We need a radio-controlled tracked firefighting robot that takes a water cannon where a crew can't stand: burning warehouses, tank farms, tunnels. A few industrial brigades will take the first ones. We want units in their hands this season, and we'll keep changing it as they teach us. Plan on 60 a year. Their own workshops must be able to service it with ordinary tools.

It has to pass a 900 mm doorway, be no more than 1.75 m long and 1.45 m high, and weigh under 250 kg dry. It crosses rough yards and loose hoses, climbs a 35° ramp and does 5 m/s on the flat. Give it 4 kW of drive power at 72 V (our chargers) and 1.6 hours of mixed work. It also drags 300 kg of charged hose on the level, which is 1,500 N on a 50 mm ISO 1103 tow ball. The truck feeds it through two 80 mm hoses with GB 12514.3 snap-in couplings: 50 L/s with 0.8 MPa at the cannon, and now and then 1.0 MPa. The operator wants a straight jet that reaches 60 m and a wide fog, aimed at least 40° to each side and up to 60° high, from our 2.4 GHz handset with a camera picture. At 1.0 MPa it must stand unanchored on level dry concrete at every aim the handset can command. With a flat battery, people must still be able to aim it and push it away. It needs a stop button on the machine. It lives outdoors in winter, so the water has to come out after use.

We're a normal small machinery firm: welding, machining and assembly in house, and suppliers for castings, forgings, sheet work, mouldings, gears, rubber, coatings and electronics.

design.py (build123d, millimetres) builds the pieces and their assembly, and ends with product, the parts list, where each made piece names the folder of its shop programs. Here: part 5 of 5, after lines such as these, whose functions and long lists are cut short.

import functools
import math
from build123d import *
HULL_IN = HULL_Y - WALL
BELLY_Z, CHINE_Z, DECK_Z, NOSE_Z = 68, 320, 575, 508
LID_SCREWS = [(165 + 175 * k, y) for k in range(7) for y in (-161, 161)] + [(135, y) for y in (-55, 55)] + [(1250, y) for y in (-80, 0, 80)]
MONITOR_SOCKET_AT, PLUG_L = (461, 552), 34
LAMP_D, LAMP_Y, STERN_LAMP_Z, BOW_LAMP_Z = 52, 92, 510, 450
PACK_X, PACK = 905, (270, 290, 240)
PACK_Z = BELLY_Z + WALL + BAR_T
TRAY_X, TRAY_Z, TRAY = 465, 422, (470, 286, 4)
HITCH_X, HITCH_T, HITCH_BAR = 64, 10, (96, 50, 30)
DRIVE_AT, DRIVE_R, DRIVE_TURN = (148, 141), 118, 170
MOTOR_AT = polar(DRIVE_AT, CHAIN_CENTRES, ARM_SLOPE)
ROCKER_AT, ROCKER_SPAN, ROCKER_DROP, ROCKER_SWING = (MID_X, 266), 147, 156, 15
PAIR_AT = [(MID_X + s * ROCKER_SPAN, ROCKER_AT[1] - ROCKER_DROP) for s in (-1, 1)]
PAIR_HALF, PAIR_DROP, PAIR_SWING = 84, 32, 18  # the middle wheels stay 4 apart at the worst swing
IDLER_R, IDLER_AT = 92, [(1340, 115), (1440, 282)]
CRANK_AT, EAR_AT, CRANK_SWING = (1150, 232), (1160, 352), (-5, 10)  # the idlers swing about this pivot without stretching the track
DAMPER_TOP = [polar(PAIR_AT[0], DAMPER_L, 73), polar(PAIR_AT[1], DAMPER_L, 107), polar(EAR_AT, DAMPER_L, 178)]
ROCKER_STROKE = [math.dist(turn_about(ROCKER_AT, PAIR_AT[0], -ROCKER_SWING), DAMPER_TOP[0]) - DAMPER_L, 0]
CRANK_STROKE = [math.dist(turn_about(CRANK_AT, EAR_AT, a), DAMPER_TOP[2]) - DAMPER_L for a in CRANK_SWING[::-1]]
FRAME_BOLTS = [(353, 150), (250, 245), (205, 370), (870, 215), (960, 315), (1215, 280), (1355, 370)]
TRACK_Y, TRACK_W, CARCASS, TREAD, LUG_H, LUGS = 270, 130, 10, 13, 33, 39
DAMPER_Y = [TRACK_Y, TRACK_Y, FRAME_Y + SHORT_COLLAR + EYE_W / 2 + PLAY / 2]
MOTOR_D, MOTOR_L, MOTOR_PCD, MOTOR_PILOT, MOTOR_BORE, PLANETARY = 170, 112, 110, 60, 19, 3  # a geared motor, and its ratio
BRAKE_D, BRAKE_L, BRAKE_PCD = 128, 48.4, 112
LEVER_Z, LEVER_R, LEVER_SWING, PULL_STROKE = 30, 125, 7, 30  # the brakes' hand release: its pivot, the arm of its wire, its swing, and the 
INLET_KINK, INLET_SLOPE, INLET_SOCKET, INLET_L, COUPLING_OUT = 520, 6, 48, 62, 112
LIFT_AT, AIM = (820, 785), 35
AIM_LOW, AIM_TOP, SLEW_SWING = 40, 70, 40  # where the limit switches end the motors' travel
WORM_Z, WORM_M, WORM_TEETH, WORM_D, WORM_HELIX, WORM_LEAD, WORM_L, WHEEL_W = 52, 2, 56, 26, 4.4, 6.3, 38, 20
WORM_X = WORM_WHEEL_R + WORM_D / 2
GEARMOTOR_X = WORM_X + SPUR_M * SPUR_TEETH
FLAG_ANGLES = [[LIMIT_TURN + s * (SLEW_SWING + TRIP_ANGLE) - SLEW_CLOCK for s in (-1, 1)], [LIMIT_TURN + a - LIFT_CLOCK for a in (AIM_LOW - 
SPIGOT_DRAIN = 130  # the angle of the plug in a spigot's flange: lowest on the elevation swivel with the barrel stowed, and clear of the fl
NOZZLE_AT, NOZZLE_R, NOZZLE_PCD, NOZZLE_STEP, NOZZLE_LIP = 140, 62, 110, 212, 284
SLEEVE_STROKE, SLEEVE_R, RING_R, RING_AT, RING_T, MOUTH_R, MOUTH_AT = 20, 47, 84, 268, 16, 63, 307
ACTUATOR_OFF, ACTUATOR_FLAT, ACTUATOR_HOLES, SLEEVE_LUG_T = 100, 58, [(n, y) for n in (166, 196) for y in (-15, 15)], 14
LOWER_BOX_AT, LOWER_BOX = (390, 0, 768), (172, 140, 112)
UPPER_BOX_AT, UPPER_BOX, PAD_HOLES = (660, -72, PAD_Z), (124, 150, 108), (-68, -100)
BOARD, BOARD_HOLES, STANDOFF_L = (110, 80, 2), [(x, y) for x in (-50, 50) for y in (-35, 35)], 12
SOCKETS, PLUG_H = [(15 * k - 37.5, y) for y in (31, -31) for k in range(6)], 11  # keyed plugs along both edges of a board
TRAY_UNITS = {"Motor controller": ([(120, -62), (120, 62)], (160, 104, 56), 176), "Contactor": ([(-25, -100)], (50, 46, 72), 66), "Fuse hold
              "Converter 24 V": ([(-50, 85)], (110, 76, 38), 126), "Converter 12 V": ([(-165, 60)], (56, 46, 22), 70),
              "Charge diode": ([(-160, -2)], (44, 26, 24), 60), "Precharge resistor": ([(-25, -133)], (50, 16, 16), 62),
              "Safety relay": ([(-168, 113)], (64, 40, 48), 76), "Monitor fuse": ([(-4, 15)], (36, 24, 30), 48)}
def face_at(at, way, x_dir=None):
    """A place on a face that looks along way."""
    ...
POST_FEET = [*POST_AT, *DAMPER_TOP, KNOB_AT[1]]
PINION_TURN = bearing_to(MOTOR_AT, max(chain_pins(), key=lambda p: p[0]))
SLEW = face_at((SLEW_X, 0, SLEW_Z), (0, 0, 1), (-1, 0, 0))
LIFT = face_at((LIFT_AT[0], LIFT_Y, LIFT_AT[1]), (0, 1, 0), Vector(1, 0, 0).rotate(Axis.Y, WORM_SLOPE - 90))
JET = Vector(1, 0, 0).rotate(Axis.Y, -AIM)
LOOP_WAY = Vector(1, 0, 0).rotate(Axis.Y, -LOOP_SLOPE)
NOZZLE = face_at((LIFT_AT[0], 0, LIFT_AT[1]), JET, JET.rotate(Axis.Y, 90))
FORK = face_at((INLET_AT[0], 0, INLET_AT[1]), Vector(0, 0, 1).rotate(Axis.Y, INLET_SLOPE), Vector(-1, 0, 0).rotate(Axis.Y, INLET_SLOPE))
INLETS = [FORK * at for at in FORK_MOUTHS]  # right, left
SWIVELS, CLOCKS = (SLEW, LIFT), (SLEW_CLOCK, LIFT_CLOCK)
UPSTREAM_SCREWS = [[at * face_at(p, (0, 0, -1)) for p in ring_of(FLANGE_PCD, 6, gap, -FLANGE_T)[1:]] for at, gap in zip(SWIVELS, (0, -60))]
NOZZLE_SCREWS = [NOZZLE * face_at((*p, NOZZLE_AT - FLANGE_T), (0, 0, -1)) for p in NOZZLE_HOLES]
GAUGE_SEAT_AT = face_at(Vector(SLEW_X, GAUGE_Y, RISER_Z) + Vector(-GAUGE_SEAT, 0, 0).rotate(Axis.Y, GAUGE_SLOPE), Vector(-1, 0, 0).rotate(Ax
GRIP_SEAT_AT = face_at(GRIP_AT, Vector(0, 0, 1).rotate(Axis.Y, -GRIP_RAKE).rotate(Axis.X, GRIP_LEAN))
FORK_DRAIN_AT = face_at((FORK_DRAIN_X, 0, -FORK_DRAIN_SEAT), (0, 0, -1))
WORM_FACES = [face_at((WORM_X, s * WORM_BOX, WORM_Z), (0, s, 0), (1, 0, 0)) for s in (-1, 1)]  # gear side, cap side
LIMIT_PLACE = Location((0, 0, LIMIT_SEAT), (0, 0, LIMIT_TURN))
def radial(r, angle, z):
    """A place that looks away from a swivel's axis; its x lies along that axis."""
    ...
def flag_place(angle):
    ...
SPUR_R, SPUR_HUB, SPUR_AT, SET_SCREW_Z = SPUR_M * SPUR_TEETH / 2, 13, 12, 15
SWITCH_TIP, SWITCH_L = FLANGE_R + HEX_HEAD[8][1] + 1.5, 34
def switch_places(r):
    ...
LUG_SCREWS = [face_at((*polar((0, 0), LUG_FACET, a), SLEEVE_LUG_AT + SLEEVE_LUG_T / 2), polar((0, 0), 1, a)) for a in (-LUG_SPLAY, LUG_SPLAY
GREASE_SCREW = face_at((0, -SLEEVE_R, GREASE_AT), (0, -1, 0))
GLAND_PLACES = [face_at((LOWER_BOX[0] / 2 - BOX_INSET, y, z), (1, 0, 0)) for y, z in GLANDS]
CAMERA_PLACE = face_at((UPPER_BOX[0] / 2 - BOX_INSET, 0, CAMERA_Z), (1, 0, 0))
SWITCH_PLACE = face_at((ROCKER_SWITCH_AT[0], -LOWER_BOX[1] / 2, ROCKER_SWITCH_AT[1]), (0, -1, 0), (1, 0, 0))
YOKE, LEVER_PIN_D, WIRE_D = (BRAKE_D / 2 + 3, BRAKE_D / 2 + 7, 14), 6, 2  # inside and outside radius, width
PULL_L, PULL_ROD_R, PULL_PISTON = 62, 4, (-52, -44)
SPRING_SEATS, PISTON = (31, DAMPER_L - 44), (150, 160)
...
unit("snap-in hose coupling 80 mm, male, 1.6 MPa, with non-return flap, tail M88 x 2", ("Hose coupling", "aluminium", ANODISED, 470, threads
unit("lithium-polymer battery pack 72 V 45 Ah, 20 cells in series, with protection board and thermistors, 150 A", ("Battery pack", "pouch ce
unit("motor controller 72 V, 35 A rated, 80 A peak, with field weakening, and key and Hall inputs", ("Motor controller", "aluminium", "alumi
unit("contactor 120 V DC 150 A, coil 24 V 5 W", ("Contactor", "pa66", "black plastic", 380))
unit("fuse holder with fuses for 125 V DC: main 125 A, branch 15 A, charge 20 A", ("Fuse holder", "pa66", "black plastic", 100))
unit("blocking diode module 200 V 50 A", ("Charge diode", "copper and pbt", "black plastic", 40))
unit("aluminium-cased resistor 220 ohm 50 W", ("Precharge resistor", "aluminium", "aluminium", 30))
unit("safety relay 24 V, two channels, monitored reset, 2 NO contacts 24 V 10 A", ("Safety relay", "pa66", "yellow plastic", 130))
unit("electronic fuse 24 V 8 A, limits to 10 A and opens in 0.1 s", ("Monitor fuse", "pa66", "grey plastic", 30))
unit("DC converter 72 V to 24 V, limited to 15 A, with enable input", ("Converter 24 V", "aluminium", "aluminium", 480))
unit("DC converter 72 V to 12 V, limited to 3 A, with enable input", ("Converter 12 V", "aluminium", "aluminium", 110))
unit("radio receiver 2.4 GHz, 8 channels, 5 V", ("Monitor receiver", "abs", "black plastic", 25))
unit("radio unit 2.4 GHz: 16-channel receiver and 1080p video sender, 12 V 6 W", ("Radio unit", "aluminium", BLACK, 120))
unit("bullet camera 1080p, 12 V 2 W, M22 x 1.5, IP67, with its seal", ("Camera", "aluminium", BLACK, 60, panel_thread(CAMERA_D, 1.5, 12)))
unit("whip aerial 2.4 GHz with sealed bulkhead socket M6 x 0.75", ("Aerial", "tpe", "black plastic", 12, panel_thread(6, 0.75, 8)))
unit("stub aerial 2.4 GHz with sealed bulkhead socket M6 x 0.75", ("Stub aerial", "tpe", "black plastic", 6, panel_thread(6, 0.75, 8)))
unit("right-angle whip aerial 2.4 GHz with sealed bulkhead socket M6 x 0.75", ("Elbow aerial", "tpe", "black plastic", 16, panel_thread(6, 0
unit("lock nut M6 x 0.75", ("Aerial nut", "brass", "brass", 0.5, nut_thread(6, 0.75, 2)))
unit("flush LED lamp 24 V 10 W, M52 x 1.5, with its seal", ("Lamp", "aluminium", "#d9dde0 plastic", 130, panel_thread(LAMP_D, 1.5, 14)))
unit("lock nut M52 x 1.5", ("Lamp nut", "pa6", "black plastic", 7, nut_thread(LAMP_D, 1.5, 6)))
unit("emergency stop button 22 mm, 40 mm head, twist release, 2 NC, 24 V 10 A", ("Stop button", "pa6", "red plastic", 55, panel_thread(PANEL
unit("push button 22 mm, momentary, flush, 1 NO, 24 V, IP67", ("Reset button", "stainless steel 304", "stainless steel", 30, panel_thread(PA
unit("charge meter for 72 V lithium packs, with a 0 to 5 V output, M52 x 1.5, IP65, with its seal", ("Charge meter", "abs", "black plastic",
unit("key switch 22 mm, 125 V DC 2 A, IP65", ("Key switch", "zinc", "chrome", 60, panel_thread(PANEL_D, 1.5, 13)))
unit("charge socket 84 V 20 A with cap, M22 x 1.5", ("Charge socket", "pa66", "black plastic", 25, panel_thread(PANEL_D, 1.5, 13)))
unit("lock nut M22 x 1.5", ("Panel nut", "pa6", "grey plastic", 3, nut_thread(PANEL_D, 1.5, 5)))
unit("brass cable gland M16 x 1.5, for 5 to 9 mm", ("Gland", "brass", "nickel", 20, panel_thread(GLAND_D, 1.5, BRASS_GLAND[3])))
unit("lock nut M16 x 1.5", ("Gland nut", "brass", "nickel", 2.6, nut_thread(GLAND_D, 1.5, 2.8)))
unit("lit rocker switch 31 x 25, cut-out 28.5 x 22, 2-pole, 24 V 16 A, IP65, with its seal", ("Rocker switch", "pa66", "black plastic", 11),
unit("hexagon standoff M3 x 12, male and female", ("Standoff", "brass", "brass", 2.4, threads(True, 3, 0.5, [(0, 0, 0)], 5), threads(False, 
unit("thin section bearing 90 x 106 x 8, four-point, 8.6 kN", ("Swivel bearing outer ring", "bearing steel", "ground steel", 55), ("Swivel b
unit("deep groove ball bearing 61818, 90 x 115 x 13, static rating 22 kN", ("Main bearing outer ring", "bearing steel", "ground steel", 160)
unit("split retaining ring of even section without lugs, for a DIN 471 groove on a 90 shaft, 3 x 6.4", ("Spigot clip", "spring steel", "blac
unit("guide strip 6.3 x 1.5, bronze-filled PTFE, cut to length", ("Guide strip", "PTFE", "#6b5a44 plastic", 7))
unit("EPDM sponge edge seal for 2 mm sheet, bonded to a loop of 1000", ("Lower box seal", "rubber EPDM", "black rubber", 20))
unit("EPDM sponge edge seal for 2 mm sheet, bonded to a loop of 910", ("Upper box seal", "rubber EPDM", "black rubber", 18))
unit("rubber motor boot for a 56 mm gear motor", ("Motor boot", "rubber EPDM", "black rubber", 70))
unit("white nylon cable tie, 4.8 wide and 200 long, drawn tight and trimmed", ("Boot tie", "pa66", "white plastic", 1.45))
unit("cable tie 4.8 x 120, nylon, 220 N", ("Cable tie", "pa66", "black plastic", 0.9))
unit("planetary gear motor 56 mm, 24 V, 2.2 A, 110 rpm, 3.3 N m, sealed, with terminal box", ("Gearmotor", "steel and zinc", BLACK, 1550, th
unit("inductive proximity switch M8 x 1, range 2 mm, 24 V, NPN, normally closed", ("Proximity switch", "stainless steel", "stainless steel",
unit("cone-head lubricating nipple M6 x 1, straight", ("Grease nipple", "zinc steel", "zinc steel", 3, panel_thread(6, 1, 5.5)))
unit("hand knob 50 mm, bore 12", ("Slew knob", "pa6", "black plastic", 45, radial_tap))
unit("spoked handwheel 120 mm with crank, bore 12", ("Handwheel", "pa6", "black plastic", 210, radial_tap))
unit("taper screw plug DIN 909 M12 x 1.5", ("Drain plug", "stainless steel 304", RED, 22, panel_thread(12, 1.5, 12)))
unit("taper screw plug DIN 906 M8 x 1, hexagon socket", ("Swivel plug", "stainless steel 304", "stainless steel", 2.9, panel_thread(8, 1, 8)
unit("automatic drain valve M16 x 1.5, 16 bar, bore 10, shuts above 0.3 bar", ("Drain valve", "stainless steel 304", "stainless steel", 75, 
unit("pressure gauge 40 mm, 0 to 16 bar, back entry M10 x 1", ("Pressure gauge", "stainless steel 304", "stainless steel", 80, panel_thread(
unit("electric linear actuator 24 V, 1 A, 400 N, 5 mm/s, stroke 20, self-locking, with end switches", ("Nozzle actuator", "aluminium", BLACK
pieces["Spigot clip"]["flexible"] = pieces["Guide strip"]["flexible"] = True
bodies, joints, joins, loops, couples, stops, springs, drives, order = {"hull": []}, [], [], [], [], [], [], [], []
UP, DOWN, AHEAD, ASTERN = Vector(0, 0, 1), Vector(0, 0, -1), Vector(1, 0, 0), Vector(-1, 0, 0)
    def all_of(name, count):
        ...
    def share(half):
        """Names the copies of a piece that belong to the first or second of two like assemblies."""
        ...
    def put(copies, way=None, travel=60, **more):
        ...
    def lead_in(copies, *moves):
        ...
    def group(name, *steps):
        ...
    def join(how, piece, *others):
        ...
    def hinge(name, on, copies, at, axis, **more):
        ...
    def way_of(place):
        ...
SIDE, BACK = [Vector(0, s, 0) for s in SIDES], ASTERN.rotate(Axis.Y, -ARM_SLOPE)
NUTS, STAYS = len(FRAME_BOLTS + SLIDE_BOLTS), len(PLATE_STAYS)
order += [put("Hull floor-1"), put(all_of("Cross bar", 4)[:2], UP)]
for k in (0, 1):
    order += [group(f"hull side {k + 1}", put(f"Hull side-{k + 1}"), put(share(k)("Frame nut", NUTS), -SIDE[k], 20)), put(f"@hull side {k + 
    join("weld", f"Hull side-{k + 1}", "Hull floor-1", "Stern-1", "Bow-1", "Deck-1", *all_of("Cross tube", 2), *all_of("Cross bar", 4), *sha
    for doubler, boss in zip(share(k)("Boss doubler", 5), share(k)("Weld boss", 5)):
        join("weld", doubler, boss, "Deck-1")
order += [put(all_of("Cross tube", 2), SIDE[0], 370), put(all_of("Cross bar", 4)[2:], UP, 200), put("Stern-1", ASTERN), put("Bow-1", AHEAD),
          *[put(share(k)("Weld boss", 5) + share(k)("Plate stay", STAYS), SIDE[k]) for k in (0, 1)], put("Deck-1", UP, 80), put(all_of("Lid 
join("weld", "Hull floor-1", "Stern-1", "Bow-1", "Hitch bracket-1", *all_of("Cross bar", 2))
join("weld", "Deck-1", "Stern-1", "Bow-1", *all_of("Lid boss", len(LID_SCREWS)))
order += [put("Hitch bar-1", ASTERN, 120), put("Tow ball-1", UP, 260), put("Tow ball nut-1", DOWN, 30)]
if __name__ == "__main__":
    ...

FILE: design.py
    for k, (side, label) in enumerate(zip(SIDES, ("right", "left"))):
        of, OUT, IN, Y = share(k), SIDE[k], -SIDE[k], (0, 1, 0)
        one = lambda name: of(name)[0]
        here = lambda p, y=TRACK_Y: (p[0], side * y, p[1])
        keys, bushes, star_sleeves, wheel_spacers, stop_pins = of("Shaft key", 3), of("Pivot bush", 2), of("Star sleeve", 8), of("Wheel spacer", 9), of("Stop pin", 4)
        washers, end_screws, post_washers, wheel_washers = of("End washer", 7), of("End screw", 3), of("Post washer", len(POST_FEET) + 1), of("Wheel washer", 8)
        drive_outer, drive_inner = of("Drive bearing outer ring", 3), of("Drive bearing inner ring", 3)
        wheel_outer, wheel_inner, idler_outer, idler_inner = of("Wheel bearing outer ring", 10), of("Wheel bearing inner ring", 10), of("Idler bearing outer ring", 4), of("Idler bearing inner ring", 4)
        wheels, axles, stars = of("Road wheel", 5), of("Wheel axle", 4), of("Star wheel", 2)
        plates = [*zip(of("Rocker plate", 2) + of("Lapped rocker plate", 2), of("Rocker bush", 4))]  # inner, outer, lapped inner, lapped outer
        idler_parts = hubs, discs, idler_washers, idler_screws, caps = [of(f"Idler {part}", 4) for part in ("hub", "disc", "washer", "screw", "cap")]
        carriers, carrier_bushes, wheel_screws, pair_spacers, pin_screws = of("Wheel carrier", 4), of("Carrier bush", 4), of("Wheel screw", 8), of("Pair spacer", 4), of("Pin screw", 4)
        dampers = [[*parts] for parts in zip(*[of(f"Rocker damper{part}", 2) + of(f"Idler damper{part}") for part in ("", " rod", " spring")])]

        # A skid turn takes 740 N a track, the hose 840, and an advance against the jet at 1 MPa 1090; the two brakes hold 3.3 kN at the tracks.
        # The motor sheds its heat through its flange into the frame plate, which is bedded on the hull with sealant.
        hinge(f"{label} drive", "hull", [one("Drive hub"), *drive_outer[:2], *stars, *star_sleeves, *washers[3:], one("Chain wheel ring"), one("Chain wheel"), *of("Star screw", 4), *of("Chain wheel screw", 4)], here(DRIVE_AT), Y)
        hinge(f"{label} motor", "hull", [one("Jackshaft"), one("Planet carrier"), *keys[1:], one("Pinion"), one("Shaft spacer"), drive_inner[2], washers[1], end_screws[1]], here(MOTOR_AT), Y)
        couples.append({"follows": f"{label} motor", "drive": f"{label} drive", "between": [one("Pinion"), one("Chain wheel")], "belt": one("Roller chain")})
        hinge(f"{label} rotor", "hull", [one("Motor rotor"), one("Brake disc"), keys[0]], here(MOTOR_AT, HULL_IN - MOTOR_L), Y)
        couples.append({"follows": f"{label} rotor", "drive": f"{label} motor", "ratio": PLANETARY, "between": [one("Motor rotor"), one("Planet carrier")], "unit": True})
        drives.append({"joint": f"{label} drive", "by": [one("Drive motor"), one("Motor rotor")], "rated": 108, "peak": 286, "speed": 2880, "brake": True})  # 27 and 71 N m x 54 / 13 at an efficiency of 0.97
        hinge(f"{label} brake lever", "hull", [one("Brake lever")], brake_lever(side).position, (0, 0, side), range=[0, LEVER_SWING])
        couples.append({"follows": f"{label} brake lever", "drive": "brake pull", "ratio": LEVER_SWING / PULL_STROKE, "cable": True})
        join("press", one("Drive hub"), *drive_outer[:2])
        join("press", one("Bearing housing"), drive_outer[2])
        join("press", one("Drive motor"), one("Shaft seal"))
        join("glue", one("Jackshaft"), end_screws[1])  # thread lock
        join("glue", "Axle tie-1", one("Rear axle"))  # thread lock

        # Rocker arms, wheel pairs and road wheels. Each arm stands at the end of its damper's stroke, and lifts its pair by 43; on a flat floor a pair tilts only as its arm lifts.
        arms, first = [f"{label} rocker", f"{label} front rocker"], 1 - k  # the arm whose head lies innermost goes on first
        for plate, bushing in plates:
            join("press", plate, bushing)
        arm_steps = []
        for n, end in enumerate(("rear", "front")):
            pair, two, four = f"{label} {end} pair", slice(2 * n, 2 * n + 2), slice(4 * n, 4 * n + 4)
            inner, outer = (plates[0], plates[3]) if n == first else (plates[2], plates[1])
            hinge(arms[n], "hull", [*inner, *outer, of("Pair pin", 2)[n], *pin_screws[two], *pair_spacers[two], *stop_pins[two]], here(ROCKER_AT), (0, 1 - 2 * n, 0), range=[0, ROCKER_SWING])
            hinge(pair, arms[n], [*carriers[two], *carrier_bushes[two], *axles[two], *wheel_spacers[four], *wheel_washers[four], *wheel_screws[four], *wheel_inner[four]], here(PAIR_AT[n]), Y, range=[-PAIR_SWING, PAIR_SWING], after={arms[n]: ROCKER_SWING})
            stops += [{"joint": pair, "at": a, "between": [carriers[2 * n], stop_pins[2 * n]]} for a in (-PAIR_SWING, PAIR_SWING)]
            stops += [{"joint": arms[n], "at": a, "between": dampers[n][:2]} for a in (0, ROCKER_SWING)]
            for carrier, bushing in zip(carriers[two], carrier_bushes[two]):
                join("press", carrier, bushing)
            arm_steps.append([
                group(pair, put(carriers[2 * n]), put(carrier_bushes[2 * n], IN, 20), put([f"@{label} wheel {2 * n + 1}"], OUT), put([f"@{label} wheel {2 * n + 2}"], OUT), put(wheel_washers[four][::2], IN, 20), put(wheel_screws[four][::2], IN, 30)),
                group(arms[n], put(inner[0]), put(inner[1], IN, 25), put([of("Pair pin", 2)[n], stop_pins[2 * n]], OUT, 20), put(pin_screws[2 * n], IN, 30), put(pair_spacers[2 * n], OUT, 140), put(f"@{pair}", OUT, 130), put(dampers[n], OUT, 110),
                      put(carriers[2 * n + 1], OUT), put(carrier_bushes[2 * n + 1], OUT), put(wheel_washers[four][1::2], OUT), put(wheel_screws[four][1::2], OUT), put(pair_spacers[2 * n + 1], OUT), put(stop_pins[2 * n + 1], OUT)),
                put(f"@{arms[n]}", OUT, 190)])
        wheel_steps = []
        for n, at in enumerate(WHEELS_AT):
            cups, outer, inner, name = of("Bearing cup", 10)[2 * n:][:2], wheel_outer[2 * n:][:2], wheel_inner[2 * n:][:2], f"{label} wheel {n + 1}"
            hinge(name, "hull" if n == 4 else f"{label} {('rear', 'front')[n // 2]} pair", [wheels[n], *cups, *outer], here(at), Y)
            for cup, ring in zip(cups, outer):
                join("press", cup, wheels[n], ring)
            core, spacers = (axles[n], [put(wheel_spacers[2 * n], IN, 20), put(wheel_spacers[2 * n + 1], OUT, 20)]) if n < 4 else (one("Wheel sleeve"), [])
            wheel_steps.append(group(name, put(wheels[n]), put(cups[0], IN, 30), put(cups[1], OUT, 30), put([outer[0], inner[0]], IN, 20), put(core, OUT, 70), put([outer[1], inner[1]], OUT, 30), *spacers))

        # Idler arm
        hinge(f"{label} idler arm", "hull", [one("Idler arm"), *bushes, *idler_outer, one("Short damper post"), one("Ear screw"), washers[0], end_screws[0]], here(CRANK_AT), (0, -1, 0), range=list(CRANK_SWING))
        join("press", one("Idler arm"), *bushes, *idler_outer)
        for n, end in enumerate(("lower", "upper")):
            two = slice(2 * n, 2 * n + 2)
            hinge(f"{label} {end} idler", f"{label} idler arm", [of("Idler axle", 2)[n], *idler_inner[two], *[copy for parts in idler_parts for copy in parts[two]]], here(IDLER_AT[n]), Y)
        for disc, cap in zip(discs, caps):
            join("snap", disc, cap)

        # The star wheels' teeth drive the track through its windows, eleven at a time: at peak pull each flank bears 1.3 MPa. The track turns every other wheel that it runs on.
        runners = [(f"{label} wheel {n + 1}", wheel) for n, wheel in enumerate(wheels)] + [(f"{label} lower idler", discs[0]), (f"{label} upper idler", discs[2])]
        couples += [{"follows": name, "drive": f"{label} drive", "between": [wheel, stars[n % 2]], "belt": one("Rubber track")} for n, (name, wheel) in enumerate(runners)]

        # Dampers: each hangs from the hull and closes a loop with its arm; its piston ends the travel
        for n, ((body, piston, coil), arm, stroke) in enumerate(zip(dampers, (*arms, f"{label} idler arm"), (ROCKER_STROKE, ROCKER_STROKE, CRANK_STROKE))):
            name, place = f"{label} damper {n + 1}", damper_place(side, n)
            hinge(name, "hull", [body, coil], here(DAMPER_TOP[n], DAMPER_Y[n]), Y, range=[-15, 15])
            bodies[f"{name} rod"] = [piston]
            joints.append({"name": f"{name} rod", "type": "slide", "on": name, "moves": f"{name} rod", "at": tuple(place.position), "axis": tuple(-way_of(place)), "range": stroke})
            loops.append({"between": [f"{name} rod", arm], "at": tuple(place.position), "axis": Y})
            springs.append({"copy": coil, "from": [f"{name} rod", tuple((place * Pos(0, 0, SPRING_SEATS[0])).position)], "to": [name, tuple((place * Pos(0, 0, SPRING_SEATS[1])).position)]})
        stops += [{"joint": f"{label} idler arm", "at": a, "between": dampers[2][:2]} for a in CRANK_SWING]

        tug = lambda n, way, eye_way=BACK: [put(of("Tug eye", 2)[n], eye_way, 80), put(of("Draw block", 2)[n], way, 40), put(of("Block screw", 4)[2 * n:][:2], way, 30), put(of("Draw bolt", 2)[n], BACK)]
        order += [
            group(f"{label} frame", put(one("Frame plate")), put([*of("Arm post", 2), *of("Damper post", 2), one("Idler damper post"), one("Plate post")], OUT, 30), put(post_washers[:-1], IN, 20), put(of("Post screw", len(POST_FEET)), IN, 40)),
            put(f"@{label} frame", OUT), put([one("Rocker stub"), one("Idler stub")], OUT, 90), put(of("Stub screw", 2), UP, 330), put(of("Frame bolt", len(FRAME_BOLTS)), OUT),
            *wheel_steps,
            group(f"{label} slide", put(one("Tension slide")), put(one("Upper wheel post"), OUT, 20), put(one("Upper post screw"), IN, 40), put(f"@{label} wheel 5", OUT), put(wheel_spacers[8], OUT, 20), put(washers[2], OUT, 20), put(end_screws[2], OUT, 30)),
            put(f"@{label} slide", OUT, 190), put(of("Slide washer", 2), OUT, 20), put(of("Slide bolt", 2), OUT), put(of("Jack screw", 2), UP, 100),
            group(f"{label} idler arm", put(one("Idler arm")), put(bushes[0], IN, 25), put(bushes[1], OUT, 25), put([idler_outer[0], idler_inner[0]], IN, 20), put([idler_outer[2], idler_inner[2]], IN, 20), put(of("Idler axle", 2), OUT, 130),
                  put([idler_outer[1], idler_inner[1]], OUT, 40), put([idler_outer[3], idler_inner[3]], OUT, 40), *[put(parts[::2], IN, 30) for parts in idler_parts],
                  put(one("Short damper post"), IN, 30), put(one("Ear screw"), OUT), put(dampers[2], IN, 70), put(washers[0], IN, 20), put(end_screws[0], IN, 30)),
            put(f"@{label} idler arm", OUT, 200), put(one("Damper spacer"), OUT),
            *arm_steps[first], *arm_steps[1 - first], put(one("Damper stay"), OUT), put(of("Stay washer", 3), OUT, 20), put(of("Stay screw", 3), OUT, 30),
            *[put(copy, OUT, 30) for copy in plates[3] + plates[1]], put(pin_screws[1::2], OUT, 30), put(of("Pivot washer", 2), OUT, 20), put(of("Pivot screw", 2), OUT, 30),
            group(f"{label} motor", put([one("Drive motor"), one("Motor rotor"), one("Planet carrier")]), put(one("Shaft seal"), OUT, 20), put(keys[0], way_of(outward(side, MOTOR_AT, 0, PINION_TURN) * Rot(0, 90, 0)), 90), put([one("Brake body"), one("Brake disc"), one("Brake lever")], IN, 40), put(of("Brake screw", 3), IN, 75)),
            lead_in(f"@{label} motor", IN * 10, UP * 150, IN * 25, UP * 230), put(of("Motor screw", 4), OUT, 200),
            group(f"{label} jackshaft", put(one("Jackshaft")), put(keys[1:], way_of(outward(side, MOTOR_AT, 0, PINION_TURN) * Rot(0, 90, 0)), 20), put(one("Pinion"), OUT)), put(f"@{label} jackshaft", OUT, 230),
            *tug(0, IN), *[put("Axle tie-1", DOWN)] * (k == 0), put(one("Rear axle"), OUT), put(one("Inner axle spacer"), OUT, 220),
            group(f"{label} drive wheel", put(one("Drive hub")), put([drive_outer[0], drive_inner[0]], IN, 20), put(one("Hub sleeve"), OUT, 120), put([drive_outer[1], drive_inner[1]], OUT, 20),
                  put(stars[0], IN, 70), put(star_sleeves[::2], IN, 30), put(washers[3:], IN, 20), put(of("Star screw", 4), IN, 55), put(stars[1], OUT, 90), put(star_sleeves[1::2], OUT, 40)),
            put(f"@{label} drive wheel", OUT, 220),
            put(one("Rubber track"), in_place="wound"),  # it is hooked over the star wheels and the lowered upper wheel, then slides onto the inner idler discs
            *[put(parts[1::2], OUT, 30) for parts in idler_parts],
            put(one("Chain wheel ring"), OUT, 30), put(one("Chain wheel"), OUT, 20), put(of("Chain wheel screw", 4), OUT),
            put([one("Outer axle spacer"), one("Shaft spacer")], OUT), put(one("Roller chain"), in_place="wound"),
            group(f"{label} rear arm", put(one("Rear arm")), put(one("Bearing housing"), OUT, 20), put(of("Housing screw", 3), OUT, 30), put([drive_outer[2], drive_inner[2]], IN, 20)),
            put(f"@{label} rear arm", OUT), put(post_washers[-1], OUT, 20), put(one("Arm screw"), OUT, 40), put(washers[1], OUT, 20), put(end_screws[1], OUT, 30),
            *tug(1, OUT, OUT), put(one("Axle nut"), OUT, 30)]  # the draw bolts set the chain, then the jack screws set the track

    # With the pack flat, the yellow knob on the stern frees both brakes, and a twist locks it: its wire draws one lever and its sheath pushes the other. The robot is then pushed or towed.
    bodies["brake pull"] = ["Pull knob-1"]
    joints.append({"name": "brake pull", "type": "slide", "on": "hull", "moves": "brake pull", "at": tuple(PULL_PLACE.position), "axis": tuple(ASTERN), "range": [0, PULL_STROKE], "holds_by": ["Pull guide-1", "Pull knob-1"]})
    stops += [{"joint": "brake pull", "at": at, "between": ["Pull knob-1", "Pull guide-1"]} for at in (0, PULL_STROKE)]

    # Electrics in the hull
    order += [put("Battery pack-1", UP, 520), put(all_of("Bar screw", 8)[:4], UP, 520),
              *[step for k in (0, 1) for step in (put(f"Monitor socket-{k + 1}", SIDE[k], 20), lead_in(f"Nylon gland nut-{k + 1}", SIDE[k] * -40, UP * 90))],
              put(all_of("Lamp", 4)[:2] + ["Charge meter-1", "Stop button-1", "Key switch-1", "Charge socket-1", "Reset button-1"], ASTERN, 120), put(["Pull guide-1", "Pull knob-1"], ASTERN, 120), put(all_of("Lamp", 4)[2:], AHEAD),
              lead_in(all_of("Lamp nut", 2) + ["Lamp nut-5"] + all_of("Panel nut", len(STERN_PLACES)), AHEAD * 95, UP * 260), lead_in(all_of("Lamp nut", 4)[2:], ASTERN * 200, UP * 200),
              group("tray", put("Tray-1"), put(all_of("Motor controller", 2) + [f"{name}-1" for name in list(TRAY_UNITS)[1:]], UP), put(all_of("Unit screw", 20), UP, 90),
                    put(all_of("Standoff", 4), UP), put("Drive board-1", UP, 90), put(all_of("Board screw", 4), UP, 90)),
              put("@tray", UP, 180), put(all_of("Bar screw", 8)[4:], UP, 180), put("Lid gasket-1", UP, 20), put("Lid-1", UP, 30), put(all_of("Lid screw", len(LID_SCREWS)), UP, 20)]

    # The two swivels: the housing stands on the body before, the spigot carries the body after.
    # Each end of each travel has a switch of its own, and a stop 5 degrees beyond it; a limit bolt covers its switch all the way to the stop.
    # An axis moves only while its stick is held, and only once all sticks have been seen at rest since power, reset or the radio link returned. A covered switch, or its broken lead, only bars the way toward it.
    # The motors reach every pose from 40 to 70 degrees of elevation and 40 degrees to each side; handwheel and knob do the same without power.
    # The stops keep the jet steep enough for the robot to stand at 1 MPa, by motor or by hand. Only the handwheel takes the barrel on down to its stop, to stow it; the motor raises it from there.
    # The hand unit warns from 5 degrees of tilt.
    fixed, turning = [], []
    travels = [{"range": [-SLEW_SWING, SLEW_SWING]}, {"range": [0, AIM_TOP - AIM]}]
    for k, (name, before, place, travel) in enumerate(zip(("slew", "elevation"), ("hull", "slew"), SWIVELS, travels)):
        of = share(k)
        one = lambda piece: of(piece)[0]
        ALONG, RADIAL, CAP = way_of(place), place.x_axis.direction, place.y_axis.direction
        outer, inner = [of(f"Swivel bearing {ring} ring") + of(f"Main bearing {ring} ring") for ring in ("outer", "inner")]
        worm_outer, worm_inner, switches, switch_nuts, limit_bolts = of("Worm bearing outer ring", 2), of("Worm bearing inner ring", 2), of("Proximity switch", 2), of("Switch nut", 2), of("Limit bolt", 2)
        seals, box_screws_, gears, set_screws = of("Water ring", 3), of("Worm box screw", 10), of("Spur gear", 2), of("Set screw", 2)
        fixed.append([one("Swivel housing"), one("Seal flange"), *outer, *seals[:2], one("Dust ring"), *of("Swivel screw", 5), *worm_outer, one("Worm cap"), one("Gear plate"), *box_screws_, one("Gearmotor"), one("Gear cover"),
                      *of("Cover screw", 2), one("Limit block"), *of("Limit screw", 2), *switches, *switch_nuts, one("Grease nipple")])
        turning.append([one("Spigot"), one("Swivel plug"), one("Worm wheel"), one("Wheel key"), one("Spigot clip"), one("Clip washer"), *inner, seals[2], *of("Flange screw", 5), *limit_bolts])
        hinge(name, before, turning[k], place.position, ALONG * (1, -1)[k], **travel)
        by_hand = [["Slew knob-1", "Set screw-5"], ["Rod coupling-1", "Handwheel rod-1", "Handwheel-1", *all_of("Set screw", 8)[5:]]][k]
        hinge(f"{name} worm", before, [one("Worm"), *worm_inner, gears[0], set_screws[0], *by_hand], (place * Pos(WORM_X, 0, WORM_Z)).position, CAP)
        hinge(f"{name} motor", before, [one("Gearmotor shaft"), gears[1], set_screws[1]], (place * Pos(GEARMOTOR_X, 0, WORM_Z)).position, CAP)
        couples += [{"follows": f"{name} worm", "drive": name, "ratio": WORM_TEETH * (-1, 1)[k], "between": [one("Worm"), one("Worm wheel")]}, {"follows": f"{name} motor", "drive": f"{name} worm", "ratio": -1, "between": gears[::-1]}]
        drives.append({"joint": name, "by": [one("Gearmotor"), one("Gearmotor shaft")], "rated": 64, "peak": 120, "speed": 11.8})  # 3.3 N m x 56 at an efficiency of 0.35; the worm locks itself
        join("press", one("Swivel housing"), outer[1])
        join("snap", one("Spigot"), one("Spigot clip"))
        key_way = (place * Rot(0, 0, CLOCKS[k])).x_axis.direction
        switch_ways = [way_of(place * LIMIT_PLACE * at) for at in switch_places(0)]
        order += [group(f"{name} seal", put(one("Seal flange")), put(seals[1], ALONG, 40)),
                  group(f"{name} limits", put(one("Limit block")), *[put(copy, way, 30) for n, way in enumerate(switch_ways) for copy in (switches[n], switch_nuts[n])]),
                  group(f"{name} swivel", put(one("Swivel housing")), put(one("Dust ring"), ALONG, 20), put([outer[1], inner[1]], -ALONG, 80), put(one("Spigot"), ALONG, 100), lead_in(one("Wheel key"), key_way * 5, ALONG * -70),
                        put(one("Worm wheel"), -ALONG, 80), put([outer[0], inner[0]], -ALONG, 40), put(one("Clip washer"), -ALONG, 40), put(one("Spigot clip"), -ALONG, 40), put(f"@{name} seal", -ALONG, 40),
                        put(one("Worm"), CAP, 190, lead=WORM_LEAD, at=tuple((place * Pos(WORM_X, 0, WORM_Z)).position)), put([worm_outer[0], worm_inner[0]], -CAP, 80), put([worm_outer[1], worm_inner[1]], CAP),
                        put(one("Worm cap"), CAP, 40), put(box_screws_[3:6], CAP, 40), put(one("Gear plate"), -CAP), put(box_screws_[:3], -CAP), put([one("Gearmotor"), one("Gearmotor shaft")], CAP, 200), put(box_screws_[6:], -CAP),
                        *[step for n in (0, 1) for step in (put(gears[n], -CAP), put(set_screws[n], SPUR_PLACES[2 * k + n].x_axis.direction, 15))], put(one("Gear cover"), -CAP), put(of("Cover screw", 2), -CAP),
                        *[put(bolt, way_of(place * Rot(0, 0, CLOCKS[k]) * flag_place(a)), 20) for bolt, a in zip(limit_bolts, FLAG_ANGLES[k])],
                        put(one("Swivel plug"), way_of(place * Rot(0, 0, CLOCKS[k]) * flag_place(SPIGOT_DRAIN)), 20),
                        put(f"@{name} limits", ALONG, 40), put(of("Limit screw", 2), ALONG, 45), put(one("Grease nipple"), -RADIAL, 20))]
    stops.append({"joint": "elevation", "at": 0, "between": ["Limit bolt-3", "Limit block-2"]})
    bodies["slew"] += [*fixed[1], "Riser-1", "Return bend-1", "Drain plug-1", "Pressure gauge-1", "Grip-1", "Grip screw-1", "Rod lug-1", "Grip washer-1", "Upper box-1", "Upper cover-1", *all_of("Pad washer", 2), *all_of("Pad screw", 2),
                       "Upper box seal-1", "Nylon gland-1", "Nylon gland nut-3", *all_of("Box lug", 8)[4:], "Camera-1", "Panel nut-6", "Radio unit-1", *all_of("Box screw", 8)[4:], "Aerial-1", "Stub aerial-1", *all_of("Aerial nut", 3)[1:],
                       "Motor boot-1", "Boot tie-1", "Cable tie-3"]
    bodies["elevation"] += ["Outlet elbow-1", "Nozzle body-1", "Straightener-1", "Baffle-1", "Baffle screw-1", "Sleeve ring-1", *all_of("Guide strip", 2), "Water ring-7", *all_of("Flange screw", 14)[10:], "Nozzle actuator-1", *all_of("Actuator screw", 4)]
    bodies["pattern"] = ["Nozzle sleeve-1", "Sleeve lug-1", *all_of("Lug screw", 2), "Grease screw-1", "Actuator rod-1", "Rod screw-1"]
    joints.append({"name": "pattern", "type": "slide", "on": "elevation", "moves": "pattern", "at": tuple(NOZZLE.position), "axis": tuple(-JET), "range": [0, SLEEVE_STROKE]})
    drives.append({"joint": "pattern", "by": ["Nozzle actuator-1", "Actuator rod-1"], "rated": 400, "peak": 600, "speed": 5})
    for k, (name, place) in enumerate(zip(("release", "left release"), INLETS)):  # each ring lies free between its stops, and the hose's claws push it back
        bodies[name] = [f"Release ring-{k + 1}"]
        joints.append({"name": name, "type": "slide", "on": "hull", "moves": name, "at": tuple(place.position), "axis": tuple(way_of(place)), "range": [0, RELEASE_STROKE], "holds_by": "hand"})
        stops += [{"joint": name, "at": at, "between": [f"Release ring-{k + 1}", f"Hose coupling-{k + 1}"]} for at in (0, RELEASE_STROKE)]

    # The monitor is built on its bearers; the castings are TIG-welded before they are coated
    join("weld", "Rear bearer-1", *all_of("Rear rail", 2), *all_of("Rear tab", 2))
    join("weld", "Bearer-1", *all_of("Rear rail", 2), *all_of("Front rail", 2), "Bearer tab-1", "Bearer tab-3")
    join("weld", "Bearer-2", *all_of("Front rail", 2), "Bearer tab-2", "Bearer tab-4")
    join("weld", "Base plate-1", *all_of("Front rail", 2))
    join("weld", "Inlet fork-1", "Base elbow-1", *all_of("Inlet pipe", 2))
    join("weld", "Riser-1", "Return bend-1", "Rod lug-1")
    join("snap", "Lower cover-1", "Rocker switch-1")
    join("weld", "Lower box-1", *share(0)("Box lug", 4))
    join("weld", "Upper box-1", *share(1)("Box lug", 4))
    join("press", "Gearmotor-2", "Motor boot-1")
    join("tie", "Motor boot-1", "Boot tie-1")
    join("glue", "Lower box-1", "Monitor receiver-1")  # acrylic foam tape
    join("glue", "Upper box-1", "Radio unit-1")  # acrylic foam tape
    BELOW, REAR, HOSES = NOZZLE.x_axis.direction, -LIFT.y_axis.direction, [way_of(at) for at in INLETS]
    box_sides = lambda first: [put(all_of("Box screw", 8)[first + 2 * k:][:2], SIDE[k], 20) for k in (0, 1)]

    def flange_screws(copies, places, axis, draw):
        """Each screw comes in from the side of its flange, then along its hole."""
        asides = [at.position - axis.position - way_of(axis) * (at.position - axis.position).dot(way_of(axis)) for at in places]
        return [lead_in(screw, way_of(at) * draw, aside * 2) for screw, at, aside in zip(copies, places, asides)]

    order += [
        group("bearers", put("Bearer-1"), put(all_of("Rear rail", 2), ASTERN), put(all_of("Front rail", 2), AHEAD), put("Rear bearer-1", ASTERN), put("Bearer-2", AHEAD), put(all_of("Bearer tab", 4), DOWN),
              put("Rear tab-1", SIDE[0]), put("Rear tab-2", SIDE[1]), put("Base plate-1", UP)),
        group("inlet", put("Base elbow-1"), put("Inlet fork-1", FORK.x_axis.direction),
              *[put([f"{name}-{k + 1}" for name in names], way) for names in (["Inlet pipe"], ["Inlet ring"], ["Hose coupling", "Release ring"]) for k, way in enumerate(HOSES)],
              put("Drain valve-1", SIDE[1], 30), put("Drain valve-2", way_of(FORK * FORK_DRAIN_AT), 30), put("Water ring-1", UP, 20), put("@slew swivel", UP), *[lead_in(screw, DOWN * 38, Vector(0, math.copysign(120, at.position.Y), 0) if abs(at.position.Y) > 1 else AHEAD * 80) for screw, at in zip(all_of("Swivel screw", 5), UPSTREAM_SCREWS[0])],
              put("Slew knob-1", SIDE[0]), put("Set screw-5", KNOB_PLACE.x_axis.direction, 15)),
        group("nozzle", put("Nozzle body-1"), put("Sleeve ring-1", JET), put(all_of("Guide strip", 2), in_place="wound"), put("Straightener-1", -JET), put("Baffle-1", JET, 160), put("Baffle screw-1", -JET), put("Nozzle sleeve-1", JET, 90),
              put(["Nozzle actuator-1", "Actuator rod-1"], BELOW), put(all_of("Actuator screw", 4), BELOW, 90), put("Sleeve lug-1", BELOW, 80), put("Rod screw-1", JET),
              *[put(screw, way_of(NOZZLE * at), 30) for screw, at in zip([*all_of("Lug screw", 2), "Grease screw-1"], [*LUG_SCREWS, GREASE_SCREW])], put("Water ring-7", -JET, 20)),
        group("barrel", put("Outlet elbow-1"), put("@nozzle", JET), *flange_screws(all_of("Flange screw", 14)[10:], NOZZLE_SCREWS, NOZZLE, 27)),
        group("head", put("@elevation swivel"), put("Water ring-6", SIDE[1], 20), put("@barrel", SIDE[1]), put(all_of("Flange screw", 10)[5:], SIDE[1], 30)),
        group("loop", put("Riser-1"), put("Return bend-1", SIDE[0]), put("Rod lug-1", ASTERN + DOWN * 0.6), put("Drain plug-1", LOOP_WAY, 30), put("Pressure gauge-1", way_of(GAUGE_SEAT_AT), 30)),
        group("monitor", put("@bearers"), put("@inlet", UP), put(all_of("Foot screw", 4), DOWN, 25), put("Water ring-3", UP, 20), put("@loop", UP), put(all_of("Flange screw", 5), UP, 30),
              put("Water ring-4", SIDE[1], 20), lead_in("@head", SIDE[1] * 6, JET * 260), *flange_screws(all_of("Swivel screw", 10)[5:], UPSTREAM_SCREWS[1], LIFT, 38),
              lead_in("Rod coupling-1", REAR * 20, SIDE[0] * 5 + DOWN * 60), put("Handwheel rod-1", REAR, 140), put("Handwheel-1", REAR), put("Set screw-6", HANDWHEEL_PLACE.x_axis.direction, 15), put(all_of("Set screw", 8)[6:], COUPLING_PLACE.x_axis.direction, 15),
              put("Motor boot-1", in_place="opened"), put("Boot tie-1", in_place="tied")),
        put("@monitor", UP, 80), *[lead_in(share(k)("Tab shim", 3), AHEAD * 35, SIDE[k] * 30) for k in (0, 1)], *[put(share(k)("Tab washer", 3) + share(k)("Plug washer", 2), SIDE[k], 20) for k in (0, 1)],
        *[put(share(k)("Tab screw", 3) + share(k)("Plug screw", 2) + share(k)("Monitor plug"), SIDE[k], 30) for k in (0, 1)],
        group("lower cover", put("Lower cover-1"), put(["Rocker switch-1", "Switch rocker-1"], SIDE[0], 30), put("Elbow aerial-1", SIDE[1], 20), lead_in("Aerial nut-1", SIDE[0] * 15, DOWN * 110)),
        group("lower box", put("Lower box-1"), put(share(0)("Box lug", 4), UP, 120), put("Board plate-1", UP, 120), put(all_of("Gland", 6), AHEAD, 20), lead_in(all_of("Gland nut", 6), ASTERN * 6, UP * 120), put("Monitor receiver-1", UP),
              put(all_of("Standoff", 8)[4:], UP, 120), put("Lower box seal-1", in_place="wound")),
        put(all_of("Saddle collar", 2), UP, 20), put("@lower box", UP, 20), put(all_of("Saddle screw", 2), UP, 130), lead_in("Monitor board-1", UP * 20, AHEAD * 20, UP * 100), put(all_of("Board screw", 8)[4:], UP, 110), put("@lower cover", UP, 125), *box_sides(0),
        group("upper cover", put("Upper cover-1"), put(["Aerial-1", "Stub aerial-1"], UP, 20), put(all_of("Aerial nut", 3)[1:], DOWN, 120), put("Nylon gland-1", SIDE[0], 20), lead_in("Nylon gland nut-3", SIDE[1] * 15, DOWN * 50)),
        group("upper box", put("Upper box-1"), put(share(1)("Box lug", 4), UP, 120), put("Upper box seal-1", in_place="wound")),
        put("@upper box", UP), put(all_of("Pad washer", 2), UP, 120), put(all_of("Pad screw", 2), UP, 130), put("Radio unit-1", UP, 120), put("Camera-1", AHEAD, 70), lead_in("Panel nut-6", ASTERN * 55, UP * 90),
        put("@upper cover", UP, 120), *box_sides(4), put("Grip-1", way_of(GRIP_SEAT_AT), 200), put("Grip washer-1", way_of(GRIP_SEAT_AT), 200), put("Grip screw-1", way_of(GRIP_SEAT_AT), 200),
        put(all_of("Cable tie", len(BUNDLE)), in_place="tied")]
    for k, plate in enumerate(("Right side plate-1", "Left side plate-1")):
        of = share(k)
        order += [put(of("Plate seat", 2), SIDE[k], 20), put(plate, SIDE[k]), put(of("Plate knob", 2), SIDE[k], 20), put(of("Rear knob screw") + of("Front knob screw"), SIDE[k], 70), put(of("Knob plug", 2), SIDE[k], 20),
                  *[put(screw, way_of(at), 20) for screw, at in zip(of("Plate screw", STAYS), stay_places(SIDES[k]))]]
        for knob, plug in zip(of("Plate knob", 2), of("Knob plug", 2)):
            join("press", knob, plug)

    # ------------------------------------------------------------ cables
    # 72 V, 130 A peak: pack - fuse 125 A, slow - contactor - two motor controllers (80 A peak) - motors by 3 x 6 mm2; Hall sensors by 5 cores back to each controller.
    # 72 V, 15 A branch fuse - both converters, and the key switch. The key enables the converters, feeds the controllers' logic, and precharges them through 220 ohm; the drive board closes the contactor 3 s later.
    # 84 V, 15 A charge socket - blocking diode, so that its contacts are dead - 20 A fuse - the pack's protection board.
    # 72 V - key switch - charge meter, whose output goes to the drive board. This sends the charge and its own tilt by radio to the hand unit, which warns at a fifth of the charge.
    # 24 V, 15 A converter - drive board: a 5 A fuse and the safety relay's first contact feed the contactor's coil (0.2 A) and both brakes (1.25 A each); a 4 A fuse feeds four lamps (1.7 A); MOSFETs switch them all.
    # The stop button's two contacts and the brake pull's switch drop the safety relay, as does a loss of power; only the reset button closes it again, and that starts nothing.
    # 24 V - electronic fuse, 8 A, which limits a short to 10 A and so leaves the rail up for the 4.6 A of the hull - the safety relay's second contact - left plug - rocker switch - monitor board: an H-bridge (3.2 A) for each of the slew motor, elevation motor (2.2 A) and nozzle actuator (1 A); four proximity switches on a 0.2 A fuse; 5 V to its receiver.
    # 12 V, 3 A converter - drive board - right plug: the black cable takes 12 V up to the radio unit and camera (0.7 A), and brings the commands down. With both plugs out, the monitor lifts off.
    # Neither pole is joined to the hull. A black or pale cable has all the cores of its unit in one sheath.
    cables = []

    def cable(d, finish, *stops):
        """From terminal to terminal, each looking outward; a place between them sets the direction, and a name puts what follows on that body."""
        body, points = "hull", []
        for stop in stops:
            if isinstance(stop, str):
                body = stop
            else:
                points.append([body, stop.position, way_of(stop)] if isinstance(stop, Location) else [body, Vector(stop), None])
        for before, point, after in zip(points, points[1:], points[2:]):
            point[2] = point[2] or ((point[1] - before[1]).normalized() + (after[1] - point[1]).normalized()).normalized()
        points[-1][2] = -points[-1][2]
        cables.append({"d": d, "finish": finish, "through": [[on, tuple(at), tuple(way)] for on, at, way in points]})

    def arch(d, finish, a, b, z):
        middle = (a.position + b.position) / 2
        cable(d, finish, a, (middle.X, middle.Y, z), b)

    def stud(name, x, y, n=0):
        places, case, _ = TRAY_UNITS[name]
        return TRAY_TOP * Pos(places[n]) * Pos(x, y, case[2])

    def socket(board, k, x=0):
        return BOARD_FEET[board] * Pos(SOCKETS[k]) * Pos(x, 0, STANDOFF_L + BOARD[2] + PLUG_H)

    def pole(y):
        return Pos(PACK_X - 100, y, PACK_Z + PACK[2] + 24)

    def through(at):
        """In and out of a gland."""
        return [at * Pos(0, 0, z) for z in (-10, 21)]

    def gland(k):
        return through(Pos(LOWER_BOX_AT) * GLAND_PLACES[k])

    def backward(places):
        return [at * Rot(180, 0, 0) for at in places[::-1]]

    LIVE, SHEATH, PALE = "#b3261e plastic", "black rubber", "#d9d6cf plastic"
    cable(9, LIVE, pole(-50), (775, -40, 460), (690, -20, 525), (510, -30, 525), stud("Fuse holder", 20, 0))
    arch(9, LIVE, stud("Fuse holder", -20, 6), stud("Contactor", -14, -14), 528)
    for k, side in enumerate(SIDES):
        controller = lambda x, y: stud("Motor controller", x, side * y, k)
        front = lambda y: face_at((TRAY_X + 200, side * y, TRAY_Z + 36), AHEAD)
        terminal_box = lambda y, z: face_at((MOTOR_AT[0] + MOTOR_D / 2 + 15, side * y, MOTOR_AT[1] + z), AHEAD)
        arch(7, LIVE, stud("Contactor", 14, side * 10), controller(-50, 20), 545)
        cable(7, SHEATH, pole(10 + 25 * k), (780, side * 30 + 15, 460), (715, side * 60, 535), controller(50, 20))
        cable(12, "#e8791a plastic", front(80), (735, side * 95, 390), terminal_box(108, -10))
        cable(5, SHEATH, front(104), (720, side * 120, 400), terminal_box(134, 16))
        arch(4, SHEATH, socket(0, (10, 5)[k]), controller(-66, -20), 555)
        cable(5, SHEATH, socket(0, 2 + k), (360, side * 8 - 10, 495), face_at((TRAY_X - 55, 15 + side * 6, TRAY_Z + 6), DOWN), (428, side * 30 + 5, 390), outward(side, MOTOR_AT, HULL_IN - MOTOR_L - 12, 150) * radial(BRAKE_D / 2, 0, 0))
        cable(4, SHEATH, socket(0, 6, side * 2), (250, side * 30 - 75, 495), (195, side * LAMP_Y, STERN_LAMP_Z), behind(LAMP_PLACES[k], 40))
        cable(4, SHEATH, socket(0, 8, side * 2), (355, side * 4 - 128, 525), (470, side * 30 - 100, 552), (760, side * 130, 550), (1200, side * 120, 510), behind(LAMP_PLACES[2 + k], 40))
        converter = ("Converter 12 V", "Converter 24 V")[k]
        cable(5, LIVE, behind(KEY_PLACE * Pos(side * 4, 0), 44), (195, 100, 445), (245 + 55 * k, 88, 515), stud(converter, -18, 8))
        cable(5, SHEATH, pole(55), (760, 90 + 8 * k, 480), (600, 110 + 8 * k, 550), (350 + 110 * k, 95, 520), stud(converter, 8, 14))
        arch(5, LIVE, stud("Fuse holder", 6, side * 8), stud(converter, -14, -10), 520)
        arch(6, SHEATH, stud(converter, 14, -12), socket(0, (1, 4)[k]), 515)
    cable(5, LIVE, stud("Fuse holder", -4, 8), (380, 10, 510), (235, 50, 480), (195, 80, 420), behind(KEY_PLACE * Pos(0, 5), 44))
    arch(6, SHEATH, socket(0, 0), stud("Safety relay", -8, -12), 535)
    cable(6, SHEATH, stud("Safety relay", -24, -12), (250, 40, 535), (215, -50, 460), (195, -88, 395), behind(STOP_PLACE, 44))
    cable(4, SHEATH, stud("Safety relay", -24, 0), (245, 55, 550), (200, -70, 470), behind(RESET_PLACE, 36))
    cable(4, SHEATH, stud("Safety relay", -24, 12), (240, 128, 500), (205, 122, 410), behind(PULL_PLACE * Pos(0, 6), PULL_L))
    arch(5, LIVE, stud("Converter 24 V", 40, 0), stud("Monitor fuse", 10, 0), 505)
    arch(5, LIVE, stud("Monitor fuse", -10, 0), stud("Safety relay", 22, -12), 540)
    cable(3, LIVE, behind(KEY_PLACE * Pos(3, -3), 44), (185, 70, 445), (185, 20, 510), behind(METER_PLACE * Pos(0, 8), 40))
    cable(4, SHEATH, socket(0, 7), (255, -85, 520), (200, -20, 530), behind(METER_PLACE * Pos(0, -8), 40))
    arch(4, SHEATH, socket(0, 11), stud("Contactor", -14, 12), 525)
    cable(7, SHEATH, behind(CHARGE_PLACE, 26), (230, 0, 495), stud("Charge diode", -12, 0))
    arch(7, SHEATH, stud("Charge diode", 12, 0), stud("Fuse holder", -20, -7), 510)
    cable(7, SHEATH, stud("Fuse holder", 20, 10), (520, -10, 542), (690, 0, 550), (785, -10, 470), pole(-20))
    cable(4, LIVE, behind(KEY_PLACE * Pos(0, -5), 44), (200, 70, 430), (225, -10, 515), (330, -110, 540), stud("Precharge resistor", -20, 0))

    arch(4, LIVE, stud("Precharge resistor", 20, 0), stud("Contactor", 18, -18), 535)
    for k in (0, 1):
        cable(3, LIVE, stud("Precharge resistor", -14 + 4 * k, 0), (426 + 4 * k, -134, 515), (475, -95 + 60 * k, 555), stud("Motor controller", -66, 0, k))

    lever_eye = lambda side, face: brake_lever(side) * face_at((LEVER_R, 0, 2.5 * face), (0, 0, face))
    sheath = [behind(PULL_PLACE, PULL_L), (300, 115, 335), (390, 105, 318), "left brake lever"]
    cable(6, SHEATH, *sheath, lever_eye(1, -1))
    cable(WIRE_D, "stainless steel", "brake pull", behind(PULL_PLACE, -PULL_PISTON[0]), "hull", *sheath, *backward([lever_eye(1, -1)]), "right brake lever", lever_eye(-1, 1))

    # The monitor's cables hang in a loop under the swivels
    def bundled(name, first=0):
        rear, middle, front = [at * Pos(BUNDLE_PLACES[name]) for at in BUNDLE]
        return [rear, middle, "slew", front][first:]

    switch_tags = lambda z: behind(Pos(LOWER_BOX_AT) * SWITCH_PLACE * Pos(0, z), 17)
    cable(10, SHEATH, socket(0, 9), (370, -105, 535), (440, -120, 552), behind(monitor_socket(-1), 16))
    cable(10, SHEATH, monitor_socket(-1) * Pos(0, 0, PLUG_L), (472, -236, 595), (530, -180, 658), (600, -125, 678), *bundled("radio", 1), (905, -220, 810), (850, -205, 870), (778, -190, 918), (739, -172, 978), (708, -184, 1026), (685, -194, 1076),
          *backward(through(UPPER_GLAND_PLACE)), (660, -105, UPPER_BOX_AT[2] + 66), RADIO_PLACE * Pos(0, -24, RADIO[2]))
    cable(4, SHEATH, "slew", RADIO_PLACE * Pos(-10, 8, RADIO[2]), behind(Pos(UPPER_BOX_AT) * CAMERA_PLACE, 50))
    cable(2, SHEATH, "slew", RADIO_PLACE * Pos(10, -8, RADIO[2]), behind(AERIAL_PLACES[1], 11))
    cable(2, SHEATH, "slew", RADIO_PLACE * Pos(10, 30, RADIO[2]), behind(AERIAL_PLACES[2], 11))
    cable(8, SHEATH, stud("Safety relay", 22, 10), (360, 120, 535), (430, 115, 552), behind(monitor_socket(1), 16))
    cable(8, SHEATH, monitor_socket(1) * Pos(0, 0, PLUG_L), (472, 234, 595), (510, 160, 680), (522, 88, 762), *backward(gland(3)), (430, 15, 825), switch_tags(8))
    cable(5, LIVE, switch_tags(-8), (395, -15, 835), socket(1, 2))
    cable(3, SHEATH, socket(1, 0), (335, 15, 830), RECEIVER_PLACE * Pos(0, -8, RECEIVER[2]))
    cable(2, SHEATH, RECEIVER_PLACE * Pos(18, 8, RECEIVER[2]), (400, 30, 856), behind(AERIAL_PLACES[0], 11))
    gearmotor = lambda swivel, y, z, way: swivel * WORM_FACES[0] * face_at((2 * SPUR_R, y, z), way)
    cable(6, SHEATH, socket(1, 4), (420, 24, 825), *gland(2), (518, 24, 772), (538, 20, 751), gearmotor(SLEW, -48, -77, (0, 0, 1)))
    cable(7, PALE, socket(1, 10), (420, -38, 822), *gland(0), (517, -60, 762), *bundled("motor"), (935, -215, 790), (925, -215, 870), gearmotor(LIFT, -55, -105, (0, -1, 0)))
    cable(7, PALE, socket(1, 9), (410, -22, 828), *gland(1), (516, -36, 768), *bundled("nozzle"), (925, -170, 765), "elevation", (957, -110, 837), (982, -75, 817), NOZZLE * face_at((ACTUATOR_OFF, -28, 125), (0, -1, 0)))
    for k, name in enumerate(("low", "high")):  # the leads of an axis's two switches share a plug, and a gland with a two-hole seal
        aside, tail = Pos(0, 4.2 * k - 2.1), LIMIT_PLACE * switch_places(SWITCH_TIP + SWITCH_L)[k]
        cable(4, SHEATH, socket(1, 5, 5 * k - 2.5), (425, 36 + 5 * k, 820), *[at * aside for at in gland(5)], (528, 30 - 40 * k, 838), SLEW * tail)
        cable(4, SHEATH, socket(1, 11, 5 * k - 2.5), (425, -42 + 5 * k, 820), *[at * aside for at in gland(4)], (515, -72 - 6 * k, 790), *bundled(name), (914 + 6 * k, -165, 745), (918 + 6 * k, -100, 780), (920 + 6 * k, -84, 855), (900 - 15 * k, -80, 915 + 12 * k), LIFT * tail)

    product = {
        "name": "Tracked firefighting robot with water cannon", "yearly": 60, "pieces": pieces, "bodies": bodies, "joins": joins, "joints": joints, "stops": stops, "loops": loops, "couples": couples, "springs": springs,
        "drives": drives, "cables": cables, "order": order,
        "tools": [{"on": "Nozzle body-1", "at": tuple((NOZZLE * Pos(0, 0, NOZZLE_LIP)).position), "payload_kg": 1}],  # the water in the barrel
        "show": [{"move": {"right drive": 240, "left drive": 240}, "seconds": 1.5}, {"move": {"slew": -SLEW_SWING, "elevation": 20}, "seconds": 1.2}, {"move": {"slew": SLEW_SWING, "elevation": AIM_TOP - AIM, "pattern": SLEEVE_STROKE}, "seconds": 2},
                 {"move": {"slew": 0, "elevation": AIM_LOW - AIM, "pattern": 0}, "seconds": 1.3}],
        "spec": {"size": [1560, 780, 1270], "grams": 205000, "volts": 72, "watts": 4000, "run_hours": 1.6,
                 "flows": [{"of": "water", "bar": 10, "in": tuple((at * Pos(0, 0, INLET_L + COUPLING_OUT - 5)).position), "out": tuple((NOZZLE * Pos(0, 0, MOUTH_AT - 3)).position)} for at in INLETS],
                 "loads": [{"on": "Nozzle body-1", "newtons": 2500, "way": tuple(-JET), "at": tuple((NOZZLE * Pos(0, 0, NOZZLE_LIP)).position)},  # the jet's reaction at 1 MPa
                           {"on": "Tow ball-1", "newtons": 1500, "way": tuple(ASTERN), "at": (HITCH_X, 0, CHINE_Z + HITCH_BAR[2] + 56)}]},  # 300 kg of charged hose dragged on the level
    }
